**Hand-over after the visit: four-jaw centring air gripper**

The customer assembles small pumps. A robot arm must pick up round and square housings, from outside or inside, and set them down on centre. They need a pneumatic gripper whose four jaws move together. We expect to sell 1,000 a year.

**Performance**
- Payload 1 kg.
- At 5 bar, 30 mm above the finger seats: 55 N per jaw closing, 61 N opening.
- Travel 4 mm per jaw, each stroke within 0.15 s, 60 cycles a minute.
- Centre repeats within 0.02 mm.
- Filtered air, 1 to 6 bar; -10 to 60 °C; indoors, no coolant.

**Room**
- At most 50 mm high from the wrist face, without fingers.
- Inside an 80 mm circle with the jaws open, fittings aside.
- At most 350 g without fingers, switches or fittings.

**What it must fit**
- Wrist plates: screws sit on a 38 x 25 mm rectangle. One diagonal has M4 threads in the plate, the other clearance holes for M5 screws from behind. Some plates locate by a 34 mm spigot, 1.8 mm high, and one 3 mm dowel; others by two such dowels. Dowels sit 23 mm from centre, on the midline parallel to the long side.
- Existing fingers: foot 20 mm long, with a channel 8 mm wide and 2.5 mm deep, two M4 screws at 11 mm pitch and a 2 mm cross key. The key sits 20 mm from the axis when closed.
- Their slide-in position switches need a groove 6.4 mm wide and 4 mm deep behind a 5.8 mm mouth.
- Air comes through M5 fittings, 8 mm across flats.

**Cost and shop**

Factory cost should stay below 120 euros. We make small air cylinders. Our mills have three axes, and one fitter assembles at a bench with hand tools.

# The design

**What the grip really asks for**

Four jaws at 55 N hold 4 x 55 x 0.2 = 44 N at a friction of 0.2, about 4.5 times the weight of 1 kg. The harder load is the tipping of each jaw. The grip acts 30 mm above the finger seat, about 40 mm above the middle of the jaw's guide. With roughly 13 mm of guide, the reactions stand about 9 mm apart, so each newton of grip puts 2 x 40 / 9 = 9 N on the guide faces. At a friction of 0.08, the drive must deliver 1.71 times the wanted grip. This sizes the cylinder.

**One drive for four jaws**

Four radial cylinders would need bores of over 16 mm, and nothing would tie the jaws to a common centre. The finger feet reach 34 mm from the axis when open, which leaves 6 mm for a cylinder outside them. Bell cranks do tie the jaws together, but add four levers and four pins, each with its own clearance.

I choose one axial piston and one wedge cam. The cam rises and pushes all four jaws out; it falls and pulls them in. One part sets the centre.

The wedge slopes 40 degrees from the axis, so 5 mm of piston travel gives 4.2 mm at each jaw, less the play between them. At 45 degrees the closing force is 363 / 4 = 91 N per jaw, or 53 N after guide friction: too little. At 30 degrees the stroke grows to 7.2 mm and the gripper by about 4 mm.

**A 32 mm bore in a short body**

At 5 bar, a 32 mm piston pushes with 804 x 0.5 = 402 N. The 10 mm rod leaves 363 N for closing. Through the wedge that is 120 and 108 N per jaw, and about 70 and 63 N after guide friction. A 25 mm bore leaves only 36 N closing. Two 25 mm pistons in tandem have the force, but add about 20 mm of height and break the 50 mm limit.

The piston is hollow at the front and nests 4.5 mm over the rod seal's boss. The boss is also the open stop. When closed, the cam's head rests on the 2.8 mm wall between cylinder and cam pocket, and the piston stays 0.5 mm off the rear cap.

**Hooks that push and pull**

Each of the cam's four arms has a sloping T-slot with two hooks, 2.8 mm thick. They run in 2.9 mm grooves in the jaw's nose. Outer faces open the jaw, inner faces close it. The inner faces bear on 1.8 mm of width each side and, at the open end, on 3.5 mm of height. At 6 bar that is 170 N on 16.4 mm², or 10 MPa.

Cam and jaws are 16MnCr5, carburised and ground. The cam is turned in one piece with its rod, and its slots are milled on an indexing angle plate, since the mills have three axes. A wheel cannot reach the hooks' inner faces, so the cutter finishes them before hardening. Jaws are milled from flat bar. At 4,000 a year I see no case for a mould when the faces must be ground anyway.

**Jaws running straight in the body**

The body is 6061-T6, 56 mm across and 41 mm high. In steel it would weigh about 450 g alone. It starts as an extrusion that already carries both switch grooves, then is turned from both ends, milled in three set-ups and hard anodised.

Roller guides would cut the friction, but eight hardened rails do not suit a 120 euro gripper. The ground jaws run greased in anodised T-slots, with 0.08 mm of play before coating. The neck is 8 mm wide right up to the finger seat, so one pair of ground faces serves the guide and the finger's channel.

**When one finger touches first**

One jaw may then take the whole push: 483 / 0.839 = 575 N sideways at 6 bar, before friction. The rod guide, 3.9 mm long above its seal, and the piston's 2 mm land carry it. I estimate 11 MPa on the guide with wedge friction counted; this needs a test.

**Keeping the air in**

The piston is turned aluminium, hard anodised. It carries a two-lobed seal and a split magnet ring for the switches. A stainless bolt clamps it to the rod: 2.5 N m gives about 2,500 N, against a pull of 436 N. An O-ring on its head closes the leak between the chambers.

The rear cap is turned aluminium with an O-ring, held by a 34 x 1.5 circlip. At 6 bar it carries 908 x 0.6 = 545 N. A laser-cut stainless cover, 1.2 mm thick, closes the cam pocket. It has a notch round each jaw, because a plain 32 mm disc cannot pass between jaws that open to 28 mm. Seals, magnet, circlip and the two M2 cover screws are bought.

**Wrist, hoses and switches**

The rear recess takes the 34 mm spigot and the circlip lies just above it. A round hole and a radial slot take the dowels; a plate with a spigot uses the slot. M4 screws pass through from the jaw side, their heads in recesses; M5 screws enter from behind.

Both M5 ports are on one side, 16 mm apart, with 10 mm spot faces. Each feeds the bore through a 1 mm drilling. At 50 mm/s the piston takes 40 cm³/s, about 51 m/s in that drilling. The switch grooves are on the opposite side, and their cables lead rearward.

**Building and opening it**

1. Grease and fit the rod seal from the rear.
2. Slide in the four jaws and leave each 6.5 mm further out than closed.
3. Lower the cam from the jaw side. Its hooks drop through funnels in the jaws, and the last 7.7 mm draws all four home.
4. Fit the piston with its seal and magnet from the rear, then the bolt, cap and circlip.
5. Screw on the cover.

The piston seal can be changed from the rear once both chambers are bled and the gripper is off the wrist; with the circlip out, even low-pressure air at the rear port can shoot the cap at the fitter, so two long M2 screws pull it out. Their blind threads lie opposite each other, 20 mm apart, clear of the cap's 2 mm thick middle. The rod seal needs the cam out.

**Check against the brief**

- Height: met, 44 mm.
- Circle with jaws open: met, about 69.8 mm over the jaw corners.
- Mass: met, about 300 g.
- Travel: met on nominal sizes, 4.1 mm. On reversal the hooks' play after coating takes 0.07 / cos 40° = 0.09 mm, and the 5 mm stroke leaves 5 x tan 40° - 0.09 = 4.1 mm. A stroke of 4.8 mm would miss by 0.06 mm. The tolerances on rod, piston and boss may together cost the stroke 0.12 mm at most, and the drawings must hold them to that.
- Grip of 55 and 61 N: to be tested. At a guide friction of 0.12 closing falls to about 52 N, so the guides depend on their grease. Fully open, only about 10 mm of the foot's underside is in the guide, which leaves about 62 N for opening even at 0.08. The wedge's own friction comes on top: at 0.08 it takes another 15 %, which would leave 53 N opening and 48 N closing. But the wedge also presses on the jaw's nose along the axis, with 100 N opening and 91 N closing, at least 9 mm inward of the guide's middle, and this counters the tipping. With the guide reactions 7 mm apart, the drive must deliver 1 + 2 x 40 x 0.08 / 7 = 1.91 times the grip, so the push gives back 2 x 9 x 100 x 0.08 / 7 / 1.91 = 11 N opening, and 10 N closing. That makes 64 and 58 N, only 5 % to spare before the seals' drag. At 0.12 on guide and wedge alike it would be 53 and 48 N, so the grip must be measured fully open; if it falls short, the wedge must slope 30 degrees.
- Payload: to be tested with the grip; 1 kg assumes a friction of 0.2 at the fingers.
- Stroke time: to be tested; 5 mm at 50 mm/s takes 0.10 s.
- 60 cycles a minute: to be tested for wear; the two strokes take about 0.2 s of each second.
- Repeatability of 0.02 mm: to be tested. The hooks have 0.1 mm of play before coating, which the air load takes up to one side. It doesn't take up the rod's play in its guide, at least 0.03 mm after coating; if the centre wanders, that fit must be closer.
- Air at 1 to 6 bar: to be tested, chiefly smooth motion at 1 bar, and whether the check valves named below still open there.
- Temperature: to be tested; all seals are nitrile.
- Wrist, fingers, switches and fittings: met in pattern and groove. The dowel holes are 3 mm deep, so the customer must say how far the dowels stand out. Whether the switches tell the ends of a 5 mm stroke apart is to be tested. The spigot centres over only 1.1 mm, beyond the recess's lead-in.
- Cost: not costed; every piece needs a price before release, to set the sum against 120 euros. The extruded grooves, unlined guides and bought seals serve it; the two check valves add to it.

Of three weak spots I accept only the last. The grip is lost with the air, as there is no spring or lock, and the work can fall. So two pilot-operated check valves must come in the box, each with a hand bleed for servicing; the parts list doesn't have them yet. They go into the two hoses, close to the wrist, and each is opened by pressure in the other hose. For how long they hold the work is to be tested, and they can't hold it if the hose between valve and gripper fails. That stays open until the customer tells us whether guards keep people clear of falling work; if not, the cell needs them. The jaw guides have no wipers, which suits only a clean cell; we have yet to ask if theirs is, and if not, the body needs wipers. And fitting the cam needs all four jaws set between 5.5 and 7.1 mm out, which the first build must prove.

**A grip still to be measured**

The grip holds up the release of the model that follows until it is measured. The model has the 40 degree wedge, not the 30 degree one that a shortfall would call for.

design.py (build123d, millimetres) builds the pieces and their assembly, and ends with product, the parts list, where each made piece names the folder of its shop programs. Its other words: bodies: what moves as one, the first standing still; joints: a tree, each at 0 in the pose drawn; flexible: thin and springy; stops: copies that meet at the end of a range; couples: gears, screws, belts and cables; order: each copy with the way it comes from, and how far; show: about six seconds of the product at work; part_of: the larger machine; yearly: how many are made in a year; spec: the ratings, loads, sizes and flows of such a product; aside: pushed off its place meanwhile; drives: what moves each axis; tools: tool points with their payload.

FILE: design.py
"""Four-jaw pneumatic centring gripper, 32 bore: one piston drives four radial jaws through a wedge cam."""
import math

from build123d import *


# Motion
JAW_ANGLES = (0, 90, 180, 270)
JAW_GAP = 20  # between opposite pads, closed
WEDGE = 40  # slope from the axis
STROKE = 5  # of the piston
RATIO = math.tan(math.radians(WEDGE))
JAW_STROKE = STROKE * RATIO

# Threads: diameter, pitch, tap drill
M2 = (2, 0.4, 1.6)
M4 = (4, 0.7, 3.3)
M5 = (5, 0.8, 4.2)
DRILL_POINT = 140
BREAK = 0.2  # broken edges
LEAD = 0.4  # lead-in chamfers
SEAL_LEAD = 0.7  # length of the 30 degree lead-ins that seals pass

# Body, outside
BODY_D, BODY_H = 56, 41
BEVEL_W, BEVEL_H = 2.5, 0.7
GROOVE_ANGLES = (270 - 34, 270 + 34)  # switch grooves, to each side of the front jaw
GROOVE_FLOOR, GROOVE_W, GROOVE_DEPTH, GROOVE_MOUTH = 20.3, 6.4, 4, 5.8
GROOVE_R = 0.4  # the extrusion die's corners
MOUNT_X, MOUNT_Y = 19, 12.5  # wrist pattern 38 x 25: M4 screws through one diagonal, M5 threads on the other
MOUNT_HOLES = ((MOUNT_X, -MOUNT_Y), (-MOUNT_X, MOUNT_Y))
MOUNT_HOLE_D, RECESS_W, RECESS_DEPTH, RECESS_R = 4.5, 8, 9, 0.5
RECESS_ANGLE = -math.degrees(math.atan2(MOUNT_Y, MOUNT_X))
MOUNT_THREADS = ((MOUNT_X, MOUNT_Y), (-MOUNT_X, -MOUNT_Y))
MOUNT_TAPPED, MOUNT_DRILLED = 10, 13
PIN_X, PIN_D, PIN_DEPTH, PIN_SLOT_L, PIN_LEAD = 23, 3, 3, 4, 0.3  # hole and slot 3 H9 for the wrist's dowels
PORT_ZS = (8, 24)  # M5 air ports: the rear one opens, the front one closes
PORT_FACE_D, PORT_FACE_Y = 10, 27.2  # spot faces for the gaskets of M5 fittings up to 8 across flats
PORT_TAPPED, PORT_DRILLED, ORIFICE_D = 6, 8, 1

# Body, inside
BORE_D = 32  # H7
SPIGOT_D, SPIGOT_DEPTH = 34, 2  # centring recess 34 H9 for the wrist, which runs on as the cap's seat
CAP_STEP_Z = 7.2
CLIP_GROOVE_D, CLIP_GROOVE_W = 35.7, 1.6  # to DIN 472
CLIP_LEAD = 0.5  # lead-in that takes the cap's gasket over the groove's inner edge
BOSS_D, BOSS_Z, FLOOR_Z, WALL_Z = 17, 20, 25.2, 28  # seal boss and dividing wall
WELL_D, WELL_R = 31.7, 0.5  # the milled well round the boss stays inside the finished bore
# The wedge's side load is borne by the rod guide, 3.9 long above the seal, and by the piston's land: 11 and 3 MPa if one jaw takes all at 6 bar
ROD_BORE_D, ROD_LEAD = 10, 0.5  # rod guide, reamed H7; the anodising closes it by 0.03
GLAND_D, GLAND_Z, GLAND_W = 13, 21, 2.6  # rod seal's groove
GLAND_LIP_D = 10.4  # the lip below the seal stands clear of the rod
POCKET_D, POCKET_L, POCKET_W, POCKET_R = 22, 29, 13.6, 3.3  # cross-shaped cam pocket, whose flanks clock the cam
POCKET_LEAD_R = 1  # the lead-ins on those flanks run out in this radius
GUIDE_Z = 30.5  # underside of the jaws
GUIDE_PLAY = 0.08  # at neck and foot; the anodising takes 0.03 of it; greased
GUIDE_W = 14.8
GUIDE_CHAMFER = 0.3  # under the lips, clear of the jaw's ground corner

# Jaw: pad 8 h9 with a key slot 2 H9 and two M4 threads for the user's finger
PAD_L, PAD_W, JAW_H = 20, 8, 13.5
FOOT_W, FOOT_H = 14, 6
JAW_CHAMFER = 0.6
RELIEF_W, RELIEF_DEPTH, RELIEF_RISE = 1, 0.2, 0.1  # grinding relief, cut square into the neck just above the foot
KEY_W, KEY_DEPTH = 2, 2
FINGER_PITCH = 11
FINGER_TAPPED, FINGER_DRILLED = 8, 9.5
NOSE_L, NOSE_H, WEB_W = 5.5, 9, 3.6  # T-headed nose under the cover
MOUTH_L, MOUTH_H, MOUTH_ANGLE = 3, 3, 20  # each groove opens upward in a funnel for the cam's hook; its floor blunts the T-head's tip
JAW_R = (JAW_GAP + PAD_L) / 2  # from the axis to the key slot, closed

# Cam; the slopes are measured square to themselves, from the middle of the head's underside
CAM_D, CAM_H, ARM_W, ARM_R = 27, 6.5, 13.2, 2.5
SLOT_FLOOR, HOOK_IN, HOOK_OUT = 6.4, 9.2, 12
HOOK_PLAY, SLOT_PLAY = 0.05, 0.2  # a side: on the driving faces, where the coats take 0.015 of it, and on the free ones
HOOK_GAP = 4.4  # the hooks end 0.4 short of the jaw's web, which leaves the grinding wheel its run-out in the grooves
ROD_D, ROD_L, ROD_ROOT_R = ROD_BORE_D - 0.08, 14.8, 0.4  # the nickel adds 0.02; the root's radius lies within the guide's lead-in
ROD_BORED, ROD_TAPPED, ROD_DRILLED = 5, 8, 10  # plain bore round the bolt's waist, and the thread beyond it

# Piston, from its rear face
PISTON_D, FLANGE_D, PISTON_H = BORE_D - 0.08, 31.2, 12  # the middle land, 2 long, guides; the end flanges let the air past
PISTON_PAD_D, PISTON_PAD_H = 20, 0.3
SEAL_ROOT_D, SEAL_Z, SEAL_GROOVE_W = 24, 1.5, 3.2
MAGNET_ROOT_D, MAGNET_Z, MAGNET_GROOVE_W = 20.5, 6.7, 4.1
PISTON_GROOVES = ((SEAL_ROOT_D, SEAL_Z, SEAL_GROOVE_W), (MAGNET_ROOT_D, MAGNET_Z, MAGNET_GROOVE_W))
NEST_D, NEST_Z, ROD_SEAT_Z = 17.6, 7.5, 5.7
HEAD_BORE_D, HEAD_BORE_DEPTH, BOLT_HOLE_D = 8.6, 3.7, 5.5
PISTON_Z = WALL_Z - ROD_L - ROD_SEAT_Z

# Piston bolt
HEAD_D, HEAD_H, BOLT_L = 8.5, 5, 13
HEAD_ROOT_D, HEAD_GROOVE_Z = 6.2, 1
BOLT_NECK_D, BOLT_NECK_L, BOLT_NECK_R = 3.9, 6.5, 0.5  # the waist's stretch keeps the clamp when the faces settle
SOCKET_AF, SOCKET_DEPTH, SOCKET_DRILLED = 3, 2.5, 3.2
GASKET_CORD, GASKET_GROOVE_W = 1.5, 1.9  # both O-rings

# Cap
CAP_D, CAP_H, CAP_ROOT_D, CAP_LEAD = 33.9, 3.5, 31.6, 0.3
CAP_RECESS_D, CAP_RECESS_DEPTH = 11, 1.5
PULLER_CIRCLE_D, PULLER_TAPPED, PULLER_DRILLED = 20, 1.8, 2.5  # two blind M2 threads for puller screws, outside the recess

# Cover and its screws, ISO 7046 M2 x 5
COVER_D, COVER_SEAT_D = 31.8, 32.2
COVER_T = 1.2
NOTCH_GAP, NOTCH_R = 0.35, 0.3
SCREW_CIRCLE_D, SCREW_ANGLE = 26, -45
COVER_SINK_D, SCREW_HEAD_D, CROSS_L, CROSS_W = 4.3, 3.8, 2.2, 0.5
COVER_HOLE_D, SCREW_RIM, CROSS_DEPTH = 2.6, 0.3, 1.1
SCREW_HEAD_H = SCREW_RIM + (SCREW_HEAD_D - M2[0]) / 2
SCREW_L, SCREW_TAPPED, SCREW_DRILLED = 5, 5, 6.5
SCREW_Z = BODY_H - (COVER_SINK_D - SCREW_HEAD_D) / 2 + SCREW_RIM

# Bought rings; seals are drawn at their free size
CAP_GASKET_ID, BOLT_GASKET_ID = 31, 6
PISTON_SEAL_ID, PISTON_SEAL_OD, PISTON_SEAL_W = 23.6, 32.8, 2.4
ROD_SEAL_H, ROD_SEAL_LIP = 2.1, 0.15
MAGNET_OD, MAGNET_ID, MAGNET_H, MAGNET_SPLIT = 31, 20.6, 4, 0.5
CLIP_T, CLIP_B, CLIP_LUG, CLIP_HOLE, CLIP_GAP = 1.5, 3.3, 5.4, 2.5, 6.8  # DIN 472 34 x 1.5

UP = (Align.CENTER, Align.CENTER, Align.MIN)
DOWN = (Align.CENTER, Align.CENTER, Align.MAX)
SEAL_LEAD_R, CLIP_LEAD_R = (length * math.tan(math.radians(30)) for length in (SEAL_LEAD, CLIP_LEAD))


def polar(r, angle):
    return r * math.cos(math.radians(angle)), r * math.sin(math.radians(angle))


SCREWS = [polar(SCREW_CIRCLE_D / 2, SCREW_ANGLE + half) for half in (0, 180)]


def cam_slope(offset, z):
    """x of a slope at height z, in the cam's coordinates."""
    return offset / math.cos(math.radians(WEDGE)) - z * RATIO


def jaw_slope(offset, z):
    """x of the same slope in the jaw's coordinates."""
    return cam_slope(offset, z + GUIDE_Z - WALL_Z) - JAW_R


def band(slope, inner, outer, z0, z1):
    """Corners of the strip between two slopes."""
    return [(slope(inner, z0), z0), (slope(outer, z0), z0), (slope(outer, z1), z1), (slope(inner, z1), z1)]


def mouth_slope(z):
    """x of the funnel's wall at height z, in the jaw's coordinates."""
    return MOUTH_L - PAD_L / 2 - NOSE_L - (NOSE_H - z) * math.tan(math.radians(MOUTH_ANGLE))


def point_depth(d):
    return d / 2 / math.tan(math.radians(DRILL_POINT / 2))


def tapped_hole(thread, tapped, drilled):
    """A blind tapped hole down from z = 0: chamfered mouth, thread at its major diameter, tap drill and point."""
    major, core = thread[0] / 2, thread[2] / 2
    with BuildPart() as hole:
        with BuildSketch(Plane.XZ):
            Polygon((0, 0), (0, -drilled - point_depth(2 * core)), (core, -drilled), (core, -tapped), (major, -tapped), (major, -BREAK), (major + BREAK, 0), align=None)
        revolve(axis=Axis.Z)
    return hole.part


def groove_outline():
    """One side of a switch groove along +x, from its floor out through the wall."""
    lip = GROOVE_FLOOR + GROOVE_DEPTH
    return [(GROOVE_FLOOR, GROOVE_W / 2), (lip, GROOVE_W / 2), (lip + (GROOVE_W - GROOVE_MOUTH) / 2, GROOVE_MOUTH / 2), (BODY_D / 2 + 1, GROOVE_MOUTH / 2)]


def recess_outline():
    """One side of a mounting recess about its screw, open toward +x; the edge at the body's wall is broken."""
    half = RECESS_W / 2
    edge = math.sqrt((BODY_D / 2) ** 2 - half**2) - math.hypot(MOUNT_X, MOUNT_Y) - LEAD
    return [(0, half), (edge, half), (edge + half, RECESS_W)]


def mounting_recess():
    """The room for a mounting screw's head, down from z = 0."""
    side = recess_outline()
    with BuildPart() as recess:
        with BuildSketch():
            with BuildLine():
                Polyline(*side, *[(x, -y) for x, y in side[::-1]])
                CenterArc((0, 0), RECESS_W / 2, 90, 180)
            make_face()
        extrude(amount=RECESS_DEPTH, dir=(0, 0, -1))
        fillet(recess.edges().group_by(Axis.Z)[0].sort_by(Axis.X)[:-1], RECESS_R)
        with BuildSketch():  # chamfered rim
            with Locations((RECESS_W, 0)):
                SlotCenterToCenter(2 * RECESS_W, RECESS_W + 2 * LEAD)
        extrude(amount=-2 * LEAD, taper=45)
    return recess.part


def make_body():
    r, bore, spigot, rod, lip = BODY_D / 2, BORE_D / 2, SPIGOT_D / 2, ROD_BORE_D / 2, GLAND_LIP_D / 2
    seat_z = BODY_H - COVER_T
    mount_thread = tapped_hole(M5, MOUNT_TAPPED, MOUNT_DRILLED)
    port_thread = tapped_hole(M5, PORT_TAPPED, PORT_DRILLED)
    screw_thread = tapped_hole(M2, SCREW_TAPPED, SCREW_DRILLED)
    recess = mounting_recess()
    with BuildPart() as body:
        with BuildSketch(Plane.XZ) as section:  # turned section: outside, cover seat, rod bore, boss, cylinder, cap seat
            Polygon((spigot + SEAL_LEAD_R, 0), (r - BREAK, 0), (r, BREAK), (r, BODY_H - BEVEL_H), (r - BEVEL_W, BODY_H),
                    (COVER_SEAT_D / 2 + BREAK, BODY_H), (COVER_SEAT_D / 2, BODY_H - BREAK), (COVER_SEAT_D / 2, seat_z), (POCKET_D / 2, seat_z), (POCKET_D / 2, WALL_Z),
                    (rod + ROD_LEAD, WALL_Z), (rod, WALL_Z - ROD_LEAD), (rod, GLAND_Z + GLAND_W), (lip, GLAND_Z), (lip, BOSS_Z + BREAK), (lip + BREAK, BOSS_Z),
                    (BOSS_D / 2 - LEAD, BOSS_Z), (BOSS_D / 2, BOSS_Z + LEAD), (BOSS_D / 2, FLOOR_Z), (WELL_D / 2, FLOOR_Z), (WELL_D / 2, BOSS_Z), (bore, BOSS_Z),
                    (bore, CAP_STEP_Z + SEAL_LEAD), (bore + SEAL_LEAD_R, CAP_STEP_Z), (spigot, CAP_STEP_Z), (spigot, SEAL_LEAD), align=None)
            fillet(section.vertices().filter_by(lambda corner: math.isclose(corner.Y, FLOOR_Z)), WELL_R)
        revolve(axis=Axis.Z)
        with Locations((0, 0, SPIGOT_DEPTH)):  # circlip groove
            Cylinder(CLIP_GROOVE_D / 2, CLIP_GROOVE_W, align=UP, mode=Mode.SUBTRACT)
            with Locations((0, 0, CLIP_GROOVE_W)):
                Cone(spigot + CLIP_LEAD_R, spigot, CLIP_LEAD, align=UP, mode=Mode.SUBTRACT)
        with Locations((0, 0, GLAND_Z)):  # rod seal groove
            Cylinder(GLAND_D / 2, GLAND_W, align=UP, mode=Mode.SUBTRACT)

        with BuildSketch(mode=Mode.PRIVATE) as groove:  # switch grooves
            side = groove_outline()
            Polygon(*[(x, -y) for x, y in side], *side[::-1], align=None)
            fillet(groove.vertices().group_by(Axis.X)[0], GROOVE_R)
        with BuildSketch():
            for angle in GROOVE_ANGLES:
                add(groove.sketch, rotation=angle)
        extrude(amount=BODY_H, mode=Mode.SUBTRACT)

        with BuildSketch(Plane.XY.offset(WALL_Z)):  # cam pocket
            for angle in JAW_ANGLES[:2]:
                RectangleRounded(POCKET_L, POCKET_W, POCKET_R, rotation=angle)
        extrude(amount=BODY_H - WALL_Z, mode=Mode.SUBTRACT)
        for angle in JAW_ANGLES[:2]:  # lead-ins on the flanks that clock the cam
            with BuildSketch(Plane.XY.offset(seat_z)):
                RectangleRounded(POCKET_L - 2 * POCKET_R + 2 * POCKET_LEAD_R, POCKET_W + 2 * LEAD, POCKET_LEAD_R, rotation=angle)
            extrude(amount=-2 * LEAD, taper=45, mode=Mode.SUBTRACT)
        for plane in (Plane.YZ, Plane.XZ):  # two crossed T-slots guide the jaws
            with BuildSketch(plane):
                with Locations((0, GUIDE_Z - GUIDE_PLAY / 2)):
                    Rectangle(GUIDE_W, FOOT_H + GUIDE_PLAY, align=(Align.CENTER, Align.MIN))
                    Rectangle(PAD_W + GUIDE_PLAY, JAW_H, align=(Align.CENTER, Align.MIN))
                    with Locations((0, FOOT_H + GUIDE_PLAY)):
                        RegularPolygon((PAD_W + GUIDE_PLAY) / 2 + GUIDE_CHAMFER, 4)
            extrude(amount=r, both=True, mode=Mode.SUBTRACT)

        for (x, y), half in zip(MOUNT_HOLES, (0, 180)):  # mounting from the jaw side
            with Locations(Location((x, y, BODY_H), RECESS_ANGLE + half)):
                add(recess, mode=Mode.SUBTRACT)
                with Locations((0, 0, -RECESS_DEPTH)):
                    CounterSinkHole(MOUNT_HOLE_D / 2, MOUNT_HOLE_D / 2 + BREAK, counter_sink_angle=90)
        with Locations(*[(x, y, seat_z) for x, y in SCREWS]):
            add(screw_thread, mode=Mode.SUBTRACT)

        with Locations(*[Location((x, y, 0), (180, 0, 0)) for x, y in MOUNT_THREADS]):  # mounting from the rear
            add(mount_thread, mode=Mode.SUBTRACT)
        with BuildSketch():
            with Locations((PIN_X, 0)):
                Circle(PIN_D / 2)
            with Locations((-PIN_X, 0)):
                SlotOverall(PIN_SLOT_L, PIN_D)
        extrude(amount=PIN_DEPTH, mode=Mode.SUBTRACT)
        chamfer(body.edges(Select.LAST).group_by(Axis.Z)[0], PIN_LEAD)

        with Locations(*[Location((0, PORT_FACE_Y, z), (-90, 0, 0)) for z in PORT_ZS]):  # air ports
            Cylinder(PORT_FACE_D / 2, r - PORT_FACE_Y + 1, align=UP, mode=Mode.SUBTRACT)
            add(port_thread, mode=Mode.SUBTRACT)
            Cylinder(ORIFICE_D / 2, PORT_FACE_Y - bore + 1, align=DOWN, mode=Mode.SUBTRACT)
    return body.part


def make_jaw():
    """x points outward; the origin lies in the underside, below the key slot."""
    tip, end, throat = -PAD_L / 2 - NOSE_L, PAD_L / 2, NOSE_H - MOUTH_H
    neck, foot, c = PAD_W / 2, FOOT_W / 2, JAW_CHAMFER
    finger_thread = tapped_hole(M4, FINGER_TAPPED, FINGER_DRILLED)
    with BuildPart() as jaw:
        with BuildSketch(Plane.YZ.offset(tip)):  # inverted T, with a grinding relief beside the neck
            Polygon((0, 0), (foot - c, 0), (foot, c), (foot, FOOT_H - c), (foot - c, FOOT_H), (neck, FOOT_H), (neck, JAW_H - c), (neck - c, JAW_H), (0, JAW_H), align=None)
            with Locations((neck - RELIEF_DEPTH, FOOT_H + RELIEF_RISE)):
                Rectangle(RELIEF_W, RELIEF_W, align=Align.MIN, mode=Mode.SUBTRACT)
            mirror(about=Plane.YZ)
        extrude(amount=end - tip)
        with BuildSketch(Plane.XZ):
            Polygon((tip, NOSE_H), (-end, NOSE_H), (-end, JAW_H - BREAK), (-end + BREAK, JAW_H), (tip, JAW_H), align=None)  # step under the cover
            Polygon((end, JAW_H - BREAK), (end, JAW_H), (end - BREAK, JAW_H), align=None)
            Polygon(*band(jaw_slope, 0, SLOT_FLOOR + SLOT_PLAY, 0, NOSE_H), align=None)  # clears the floor of the cam's slot
            with Locations((0, JAW_H)):  # key slot, with broken edges
                Rectangle(KEY_W, 2 * KEY_DEPTH)
                RegularPolygon(KEY_W / 2 + BREAK, 4)
        extrude(amount=foot, both=True, mode=Mode.SUBTRACT)
        for side in (1, -1):
            with BuildSketch(Plane.XZ.offset(side * neck)):  # the foot ends on the opening slope
                Polygon(*band(jaw_slope, 0, HOOK_OUT + HOOK_PLAY, 0, NOSE_H), align=None)
            extrude(amount=side * foot, mode=Mode.SUBTRACT)
            with BuildSketch(Plane.XZ.offset(side * WEB_W / 2)):  # oblique groove for the cam's hook, and its funnel
                Polygon(*band(jaw_slope, HOOK_IN - HOOK_PLAY, HOOK_OUT + HOOK_PLAY, 0, NOSE_H), align=None)
                Polygon((tip, NOSE_H), (tip, throat), (mouth_slope(throat), throat), (mouth_slope(NOSE_H), NOSE_H), align=None)
            extrude(amount=side * foot, mode=Mode.SUBTRACT)
        with BuildSketch():  # lead-ins on the nose
            with Locations((tip, neck), (tip, -neck)):
                RegularPolygon(LEAD, 4)
        extrude(amount=NOSE_H, mode=Mode.SUBTRACT)
        with Locations((0, 0, JAW_H)):
            with GridLocations(FINGER_PITCH, 0, 2, 1):
                add(finger_thread, mode=Mode.SUBTRACT)
    return jaw.part


def make_cam():
    """Wedge head and piston rod in one; the origin is the middle of the head's underside."""
    r, rod = CAM_D / 2, ROD_D / 2
    rod_thread = tapped_hole(M5, ROD_TAPPED, ROD_DRILLED)
    with BuildPart() as cam:
        with BuildSketch(Plane.XZ) as section:
            Polygon((0, -ROD_L), (rod - SEAL_LEAD_R, -ROD_L), (rod, SEAL_LEAD - ROD_L), (rod, 0), (r - LEAD, 0), (r, LEAD), (r, CAM_H), (0, CAM_H), align=None)
            fillet(section.vertices().sort_by_distance((rod, 0, 0))[0], ROD_ROOT_R)
        revolve(axis=Axis.Z)
        with BuildSketch():  # four notches leave a cross that passes the body's screw lugs
            with GridLocations(ARM_W + r, ARM_W + r, 2, 2):
                RectangleRounded(r, r, ARM_R)
        extrude(amount=CAM_H, mode=Mode.SUBTRACT)
        for angle in JAW_ANGLES:  # each arm: the opening slope, the gap between the hooks, and the T-slot under them
            for inner, outer, width in ((HOOK_OUT, CAM_D, CAM_D), (HOOK_IN, HOOK_OUT, HOOK_GAP), (SLOT_FLOOR, HOOK_IN, PAD_W + 2 * SLOT_PLAY)):
                with BuildSketch(Plane.XZ.rotated((0, 0, angle))):
                    Polygon(*band(cam_slope, inner, outer, 0, CAM_H), align=None)
                extrude(amount=width / 2, both=True, mode=Mode.SUBTRACT)
        with Locations(Location((0, 0, -ROD_L), (180, 0, 0))):
            CounterSinkHole(BOLT_HOLE_D / 2, BOLT_HOLE_D / 2 + BREAK, ROD_BORED, counter_sink_angle=90)
            with Locations((0, 0, -ROD_BORED)):
                add(rod_thread, mode=Mode.SUBTRACT)
    return cam.part


def make_piston():
    land, flange, head, seat = PISTON_D / 2, FLANGE_D / 2, HEAD_BORE_D / 2, ROD_BORE_D / 2
    with BuildPart() as piston:
        with BuildSketch(Plane.XZ):
            Polygon((head + SEAL_LEAD_R, 0), (PISTON_PAD_D / 2, 0), (PISTON_PAD_D / 2 + PISTON_PAD_H, PISTON_PAD_H), (flange - BREAK, PISTON_PAD_H), (flange, PISTON_PAD_H + BREAK),
                    (flange, SEAL_Z), (land, SEAL_Z + SEAL_GROOVE_W), (land, MAGNET_Z), (flange, MAGNET_Z + MAGNET_GROOVE_W),
                    (flange, PISTON_H - LEAD), (flange - LEAD, PISTON_H), (NEST_D / 2 + LEAD, PISTON_H), (NEST_D / 2, PISTON_H - LEAD), (NEST_D / 2, NEST_Z),
                    (seat + LEAD, NEST_Z), (seat, NEST_Z - LEAD), (seat, ROD_SEAT_Z), (BOLT_HOLE_D / 2, ROD_SEAT_Z),
                    (BOLT_HOLE_D / 2, HEAD_BORE_DEPTH), (head, HEAD_BORE_DEPTH), (head, SEAL_LEAD), align=None)
            for root, z, width in PISTON_GROOVES:
                with Locations((root / 2, z)):
                    Rectangle(land, width, align=Align.MIN, mode=Mode.SUBTRACT)
        revolve(axis=Axis.Z)
    return piston.part


def make_piston_bolt():
    """Tightened to 2.5 N m, with threadlocker: 2500 N, and 1400 once settled, against a pull of 436. The origin is the middle of the bearing face; the shank points to -z."""
    r, shank, neck = HEAD_D / 2, M5[0] / 2, BOLT_NECK_D / 2
    with BuildPart() as bolt:
        with BuildSketch(Plane.XZ) as section:
            Polygon((0, -BOLT_L), (neck, -BOLT_L), (shank, shank - neck - BOLT_L), (shank, -BOLT_NECK_L), (neck, -BOLT_NECK_L), (neck, 0),
                    (r - LEAD, 0), (r, LEAD), (r, HEAD_H - LEAD), (r - LEAD, HEAD_H), (SOCKET_AF / 2, HEAD_H),
                    (SOCKET_AF / 2, HEAD_H - SOCKET_DRILLED), (0, HEAD_H - SOCKET_DRILLED - point_depth(SOCKET_AF)), align=None)
            fillet(section.vertices().sort_by_distance((neck, -BOLT_NECK_L / 2, 0)).filter_by(lambda corner: math.isclose(corner.X, neck))[:2], BOLT_NECK_R)
            with Locations((HEAD_ROOT_D / 2, HEAD_GROOVE_Z)):
                Rectangle(r, GASKET_GROOVE_W, align=Align.MIN, mode=Mode.SUBTRACT)
        revolve(axis=Axis.Z)
        with BuildSketch(Plane.XY.offset(HEAD_H)):  # socket for a 3 mm hexagon key
            RegularPolygon(SOCKET_AF / 2, 6, major_radius=False)
        extrude(amount=-SOCKET_DEPTH, mode=Mode.SUBTRACT)
    return bolt.part


def make_cap():
    puller_thread = tapped_hole(M2, PULLER_TAPPED, PULLER_DRILLED)
    with BuildPart() as cap:
        Cylinder(CAP_D / 2, CAP_H, align=UP)
        chamfer(cap.edges().filter_by(GeomType.CIRCLE), CAP_LEAD)
        with BuildSketch(Plane.XZ):  # gasket groove
            with Locations((CAP_ROOT_D / 2, CAP_H / 2)):
                Rectangle(GASKET_CORD, GASKET_GROOVE_W, align=(Align.MIN, Align.CENTER))
        revolve(axis=Axis.Z, mode=Mode.SUBTRACT)
        with Locations((0, 0, CAP_H)):  # room for the piston bolt's head
            Hole(CAP_RECESS_D / 2, CAP_RECESS_DEPTH)
        with Locations(*[Location((side * PULLER_CIRCLE_D / 2, 0, 0), (180, 0, 0)) for side in (1, -1)]):  # from the rear
            add(puller_thread, mode=Mode.SUBTRACT)
    return cap.part


def make_cover():
    with BuildPart() as cover:
        with BuildSketch():
            Circle(COVER_D / 2)
            with PolarLocations(JAW_R, len(JAW_ANGLES)):  # a notch round each closed pad
                RectangleRounded(PAD_L + 2 * NOTCH_GAP, PAD_W + 2 * NOTCH_GAP, NOTCH_R, mode=Mode.SUBTRACT)
        extrude(amount=COVER_T)
        with Locations(*[(x, y, COVER_T) for x, y in SCREWS]):
            CounterSinkHole(COVER_HOLE_D / 2, COVER_SINK_D / 2, counter_sink_angle=90)
    return cover.part


def make_cover_screw():
    """Fitted with threadlocker. The origin is the middle of the head's top."""
    r, shank = SCREW_HEAD_D / 2, M2[0] / 2
    with BuildPart() as screw:
        with BuildSketch(Plane.XZ):
            Polygon((0, 0), (0, -SCREW_L), (shank - BREAK, -SCREW_L), (shank, BREAK - SCREW_L), (shank, -SCREW_HEAD_H), (r, -SCREW_RIM), (r, 0), align=None)
        revolve(axis=Axis.Z)
        for plane in (Plane.XZ, Plane.YZ):  # cross recess
            with BuildSketch(plane):
                Polygon((-CROSS_L / 2, 0), (-CROSS_W / 2, -CROSS_DEPTH), (CROSS_W / 2, -CROSS_DEPTH), (CROSS_L / 2, 0), align=None)
            extrude(amount=CROSS_W / 2, both=True, mode=Mode.SUBTRACT)
        Cone(CROSS_W / 4, CROSS_L / 4, CROSS_DEPTH, align=DOWN, mode=Mode.SUBTRACT)
    return screw.part


def make_circlip():
    outer = CLIP_GROOVE_D / 2
    reach, across = outer - CLIP_LUG + CLIP_HOLE, CLIP_GAP / 2 + CLIP_HOLE  # place of a plier hole
    turn = math.asin(across / reach)
    with BuildPart() as ring:
        with BuildSketch() as flat:
            Circle(outer + CLIP_B)
            with Locations((0, -0.2 * CLIP_B)):  # the ring thins toward its lugs
                Circle(outer - 0.8 * CLIP_B, mode=Mode.SUBTRACT)
            with Locations(Location((0, 0, 0), math.degrees(turn))):
                with Locations((-CLIP_GAP / 4, -outer)):
                    Rectangle(2 * CLIP_HOLE + CLIP_GAP / 2, 2 * CLIP_LUG)
            mirror(about=Plane.YZ)
            Circle(outer, mode=Mode.INTERSECT)
            Rectangle(CLIP_GAP, 2 * outer, align=(Align.CENTER, Align.MAX), mode=Mode.SUBTRACT)
            fillet(flat.vertices(), 0.2 * CLIP_B)
            with Locations(*[(side * across, -reach * math.cos(turn)) for side in (-1, 1)]):
                Circle(CLIP_HOLE / 2, mode=Mode.SUBTRACT)
        extrude(amount=CLIP_T)
    return ring.part


def make_magnet():
    with BuildPart() as magnet:
        with BuildSketch():
            Circle(MAGNET_OD / 2)
            Circle(MAGNET_ID / 2, mode=Mode.SUBTRACT)
            Rectangle(MAGNET_OD, MAGNET_SPLIT, align=(Align.MIN, Align.CENTER), mode=Mode.SUBTRACT)  # split, to open over the piston
        extrude(amount=MAGNET_H)
    return magnet.part


def make_piston_seal():
    with BuildPart() as seal:
        with BuildSketch(Plane.XZ):  # two lobes, one on the groove's root and one on the bore
            with Locations(((PISTON_SEAL_ID + PISTON_SEAL_W) / 2, 0), ((PISTON_SEAL_OD - PISTON_SEAL_W) / 2, 0)):
                Circle(PISTON_SEAL_W / 2)
        revolve(axis=Axis.Z)
    return seal.part


def make_rod_seal():
    """The heel lies on z = 0, and the lips open to +z."""
    inner, outer, h, lip = ROD_BORE_D / 2, GLAND_D / 2, ROD_SEAL_H, ROD_SEAL_LIP
    middle = (inner + outer) / 2
    with BuildPart() as seal:
        with BuildSketch(Plane.XZ):
            Polygon((inner, 0), (outer, 0), (outer, h / 2), (outer + lip, h - lip), (outer - 2 * lip, h), (middle, h / 2),
                    (inner + 2 * lip, h), (inner - lip, h - lip), (inner, h / 2), align=None)
        revolve(axis=Axis.Z)
    return seal.part


def o_ring(bore):
    with BuildPart() as ring:
        Torus((bore + GASKET_CORD) / 2, GASKET_CORD / 2)
    return ring.part


def make_cap_gasket():
    return o_ring(CAP_GASKET_ID)


def make_bolt_gasket():
    return o_ring(BOLT_GASKET_ID)


CAP_Z = SPIGOT_DEPTH + CLIP_T
BOLT_Z = PISTON_Z + HEAD_BORE_DEPTH

if __name__ == "__main__":
    jaw, cover_screw = make_jaw(), make_cover_screw()
    assembly = Compound(children=[
        Location((0, 0, 0)) * make_body(),  # Body-1
        *[Location((*polar(JAW_R, angle), GUIDE_Z), angle) * jaw for angle in JAW_ANGLES],  # Jaw
        Location((0, 0, WALL_Z)) * make_cam(),  # Cam-1
        Location((0, 0, GLAND_Z + GLAND_W), (180, 0, 0)) * make_rod_seal(),  # Rod seal-1
        Location((0, 0, PISTON_Z)) * make_piston(),  # Piston-1
        Location((0, 0, PISTON_Z + SEAL_Z + SEAL_GROOVE_W / 2)) * make_piston_seal(),  # Piston seal-1
        Location((0, 0, PISTON_Z + MAGNET_Z + (MAGNET_GROOVE_W - MAGNET_H) / 2)) * make_magnet(),  # Magnet-1
        Location((0, 0, BOLT_Z), (180, 0, 0)) * make_piston_bolt(),  # Piston bolt-1
        Location((0, 0, BOLT_Z - HEAD_GROOVE_Z - GASKET_GROOVE_W / 2)) * make_bolt_gasket(),  # Bolt gasket-1
        Location((0, 0, CAP_Z)) * make_cap(),  # Cap-1
        Location((0, 0, CAP_Z + CAP_H / 2)) * make_cap_gasket(),  # Cap gasket-1
        Location((0, 0, SPIGOT_DEPTH)) * make_circlip(),  # Circlip-1
        Location((0, 0, BODY_H - COVER_T)) * make_cover(),  # Cover-1
        *[Location((x, y, SCREW_Z)) * cover_screw for x, y in SCREWS],  # Cover screw
    ])

JAWS = [(f"jaw {k}", f"Jaw-{k}", polar(1, angle)) for k, angle in enumerate(JAW_ANGLES, 1)]
RATED_BAR, PEAK_BAR = 5, 6
RATED_N, PEAK_N = (round(math.pi * BORE_D**2 / 4 * bar / 10) for bar in (RATED_BAR, PEAK_BAR))
OPENING_N = 61  # on each jaw at the rated pressure and reach, with guides and wedge greased; closing gives 55
DRAWN_OUT = 6.5  # the jaws stand so far out when the cam's hooks meet them; the funnels take 5.5 to 7.1
GRIP_REACH = 30  # rated gripping point above the pads
SPEED, NEEDED_BORE = 50, 0.6  # of the piston, and the least passage that feeds it
ANODISED, PHOSPHATED = "#7f8258 anodised aluminium", "#80808a phosphated steel"

product = {
    "name": "Four-jaw pneumatic centring gripper, 32 bore",
    "yearly": 1000,
    "part_of": "robot arm",
    "pieces": {
        "Body": {"folder": "body", "material": "aluminium 6061-T6", "finish": ANODISED},
        "Jaw": {"folder": "jaw", "material": "case-hardening steel 16MnCr5", "finish": PHOSPHATED},
        "Cam": {"folder": "cam", "material": "case-hardening steel 16MnCr5", "finish": "nickel",
                "threads": [{"male": False, "d": M5[0], "pitch": M5[1], "from": [0, 0, ROD_BORED - ROD_L], "to": [0, 0, ROD_BORED + ROD_TAPPED - ROD_L]}]},
        "Piston": {"folder": "piston", "material": "aluminium 6061-T6", "finish": ANODISED},
        "Piston bolt": {"folder": "piston_bolt", "material": "stainless steel 303", "finish": "stainless steel",
                        "threads": [{"male": True, "d": M5[0], "pitch": M5[1], "from": [0, 0, -BOLT_NECK_L], "to": [0, 0, -BOLT_L]}]},
        "Cap": {"folder": "cap", "material": "aluminium 6061-T6", "finish": ANODISED},
        "Cover": {"folder": "cover", "material": "stainless steel 304", "finish": "#d4d6e2 polished stainless steel"},
        "Cover screw": {"bought": "countersunk cross-recess screw ISO 7046 M2 x 5, A2", "material": "stainless steel", "finish": "stainless steel", "grams": 0.15,
                        "threads": [{"male": True, "d": M2[0], "pitch": M2[1], "from": [0, 0, -SCREW_HEAD_H], "to": [0, 0, -SCREW_L]}]},
        "Circlip": {"bought": "bore circlip DIN 472 34 x 1.5, groove 35.7 x 1.6", "material": "spring steel", "finish": "nickel", "grams": 3.1, "flexible": True},
        "Magnet": {"bought": "split rubber magnet ring 31 x 20.6 x 4, magnetised along", "material": "magnetic rubber NBR", "finish": "dark brown rubber", "grams": 6.2},
        "Piston seal": {"bought": "two-lobed pneumatic piston seal for bore 32, groove root 24, NBR, 10 bar", "material": "rubber NBR", "finish": "black rubber", "grams": 0.9},
        "Rod seal": {"bought": "pneumatic lip rod seal 10 x 13 x 2.1, NBR, 10 bar", "material": "rubber NBR", "finish": "black rubber", "grams": 0.1},
        "Cap gasket": {"bought": "ORING 31x1.5", "material": "rubber NBR", "finish": "black rubber"},
        "Bolt gasket": {"bought": "ORING 6x1.5", "material": "rubber NBR", "finish": "black rubber"},
    },
    "bodies": {
        "body": ["Body-1", "Rod seal-1", "Cap-1", "Cap gasket-1", "Circlip-1", "Cover-1", "Cover screw-1", "Cover screw-2"],
        "piston": ["Piston-1", "Piston seal-1", "Magnet-1", "Piston bolt-1", "Bolt gasket-1", "Cam-1"],
        **{name: [copy] for name, copy, _ in JAWS},
    },
    "joints": [
        {"name": "piston", "type": "slide", "on": "body", "moves": "piston", "at": [0, 0, BOSS_Z], "axis": [0, 0, 1], "range": [0, STROKE]},
        *[{"name": name, "type": "slide", "on": "body", "moves": name, "at": [JAW_R * x, JAW_R * y, GUIDE_Z + FOOT_H / 2], "axis": [x, y, 0], "range": [0, JAW_STROKE]}
          for name, _, (x, y) in JAWS],
    ],
    "couples": [{"follows": name, "drive": "piston", "ratio": RATIO, "between": [copy, "Cam-1"]} for name, copy, _ in JAWS],
    "stops": [
        {"joint": "piston", "at": 0, "between": ["Cam-1", "Body-1"]},
        {"joint": "piston", "at": STROKE, "between": ["Piston-1", "Body-1"]},
    ],
    # Supply: air at 1 to 6 bar from the host's 5/2 valve, through a check valve in each hose, to the two M5 ports. Nothing in the gripper is electric.
    # The forces are those of the opening stroke; closing, the rod takes a tenth of the area and leaves 363 and 436 N
    "drives": [{"joint": "piston", "by": ["Body-1", "Piston-1"], "rated": RATED_N, "peak": PEAK_N, "speed": SPEED, "brake": False}],
    # The work is held on the body's axis, but it is the four jaws that carry it, through the user's fingers
    "tools": [{"on": "Body-1", "at": [0, 0, GUIDE_Z + JAW_H + GRIP_REACH], "payload_kg": 1}],
    "order": [
        {"put": ["Body-1"]},
        {"put": ["Rod seal-1"], "from": [0, 0, -1], "travel": 30},
        *[{"put": [copy], "from": [x, y, 0], "travel": 30} for _, copy, (x, y) in JAWS],
        # The jaws are left standing drawn out. The rod enters its guide and the arms their pocket, the hooks drop through the funnels onto the T-heads,
        # and over the last 7.7 of its way the cam draws all four jaws home
        {"put": ["Cam-1"], "from": [0, 0, 1], "travel": 35, "aside": {copy: [DRAWN_OUT * x, DRAWN_OUT * y, 0] for _, copy, (x, y) in JAWS}},
        {"group": "piston", "steps": [
            {"put": ["Piston-1"]},
            {"put": ["Magnet-1"], "from": [0, 0, 1], "travel": 10},
            {"put": ["Piston seal-1"], "from": [0, 0, -1], "travel": 10}]},
        {"put": ["@piston"], "from": [0, 0, -1], "travel": 25},
        {"group": "bolt", "steps": [{"put": ["Piston bolt-1"]}, {"put": ["Bolt gasket-1"], "from": [0, 0, 1], "travel": 15}]},
        {"put": ["@bolt"], "from": [0, 0, -1], "travel": 25},
        {"group": "cap", "steps": [{"put": ["Cap-1"]}, {"put": ["Cap gasket-1"], "from": [0, 0, 1], "travel": 5}]},
        {"put": ["@cap"], "from": [0, 0, -1], "travel": 10},
        {"put": ["Circlip-1"], "from": [0, 0, -1], "travel": 6},
        {"put": ["Cover-1"], "from": [0, 0, 1], "travel": 8},
        {"put": ["Cover screw-1", "Cover screw-2"], "from": [0, 0, 1], "travel": 10},
    ],
    "show": [{"move": {"piston": place}, "seconds": seconds} for place, seconds in ((STROKE, 1.5), (0, 1.5), (STROKE, 0.75), (0, 0.75), (STROKE, 0.75), (0, 0.75))],
    "spec": {
        "size": [JAW_GAP + 2 * PAD_L, JAW_GAP + 2 * PAD_L, GUIDE_Z + JAW_H],
        "grams": 300,
        "mates": [["Body-1", "M5"], ["Jaw-1", "M4"]],
        "work": [{"drive": "piston", "by": "fluid", "out": name, "travel": 4, "newtons": OPENING_N, "rated": RATED_N} for name, _, _ in JAWS],
        "loads": [{"in": "Body-1", "bar": PEAK_BAR},
                  {"on": "Jaw-1", "newtons": round(OPENING_N * PEAK_BAR / RATED_BAR), "way": [-1, 0, 0], "at": [JAW_R, 0, GUIDE_Z + JAW_H + GRIP_REACH]}],
        "flows": [{"of": "air", "bar": PEAK_BAR, "in": [0, PORT_FACE_Y - 1, PORT_ZS[0]], "out": [0, CAP_RECESS_D / 2 - 0.5, CAP_Z + CAP_H - 1], "bore": NEEDED_BORE},
                  {"of": "air", "bar": PEAK_BAR, "in": [0, PORT_FACE_Y - 1, PORT_ZS[1]], "out": [0, -BOSS_D / 2 - 3, FLOOR_Z - 1], "bore": NEEDED_BORE}],
    },
}
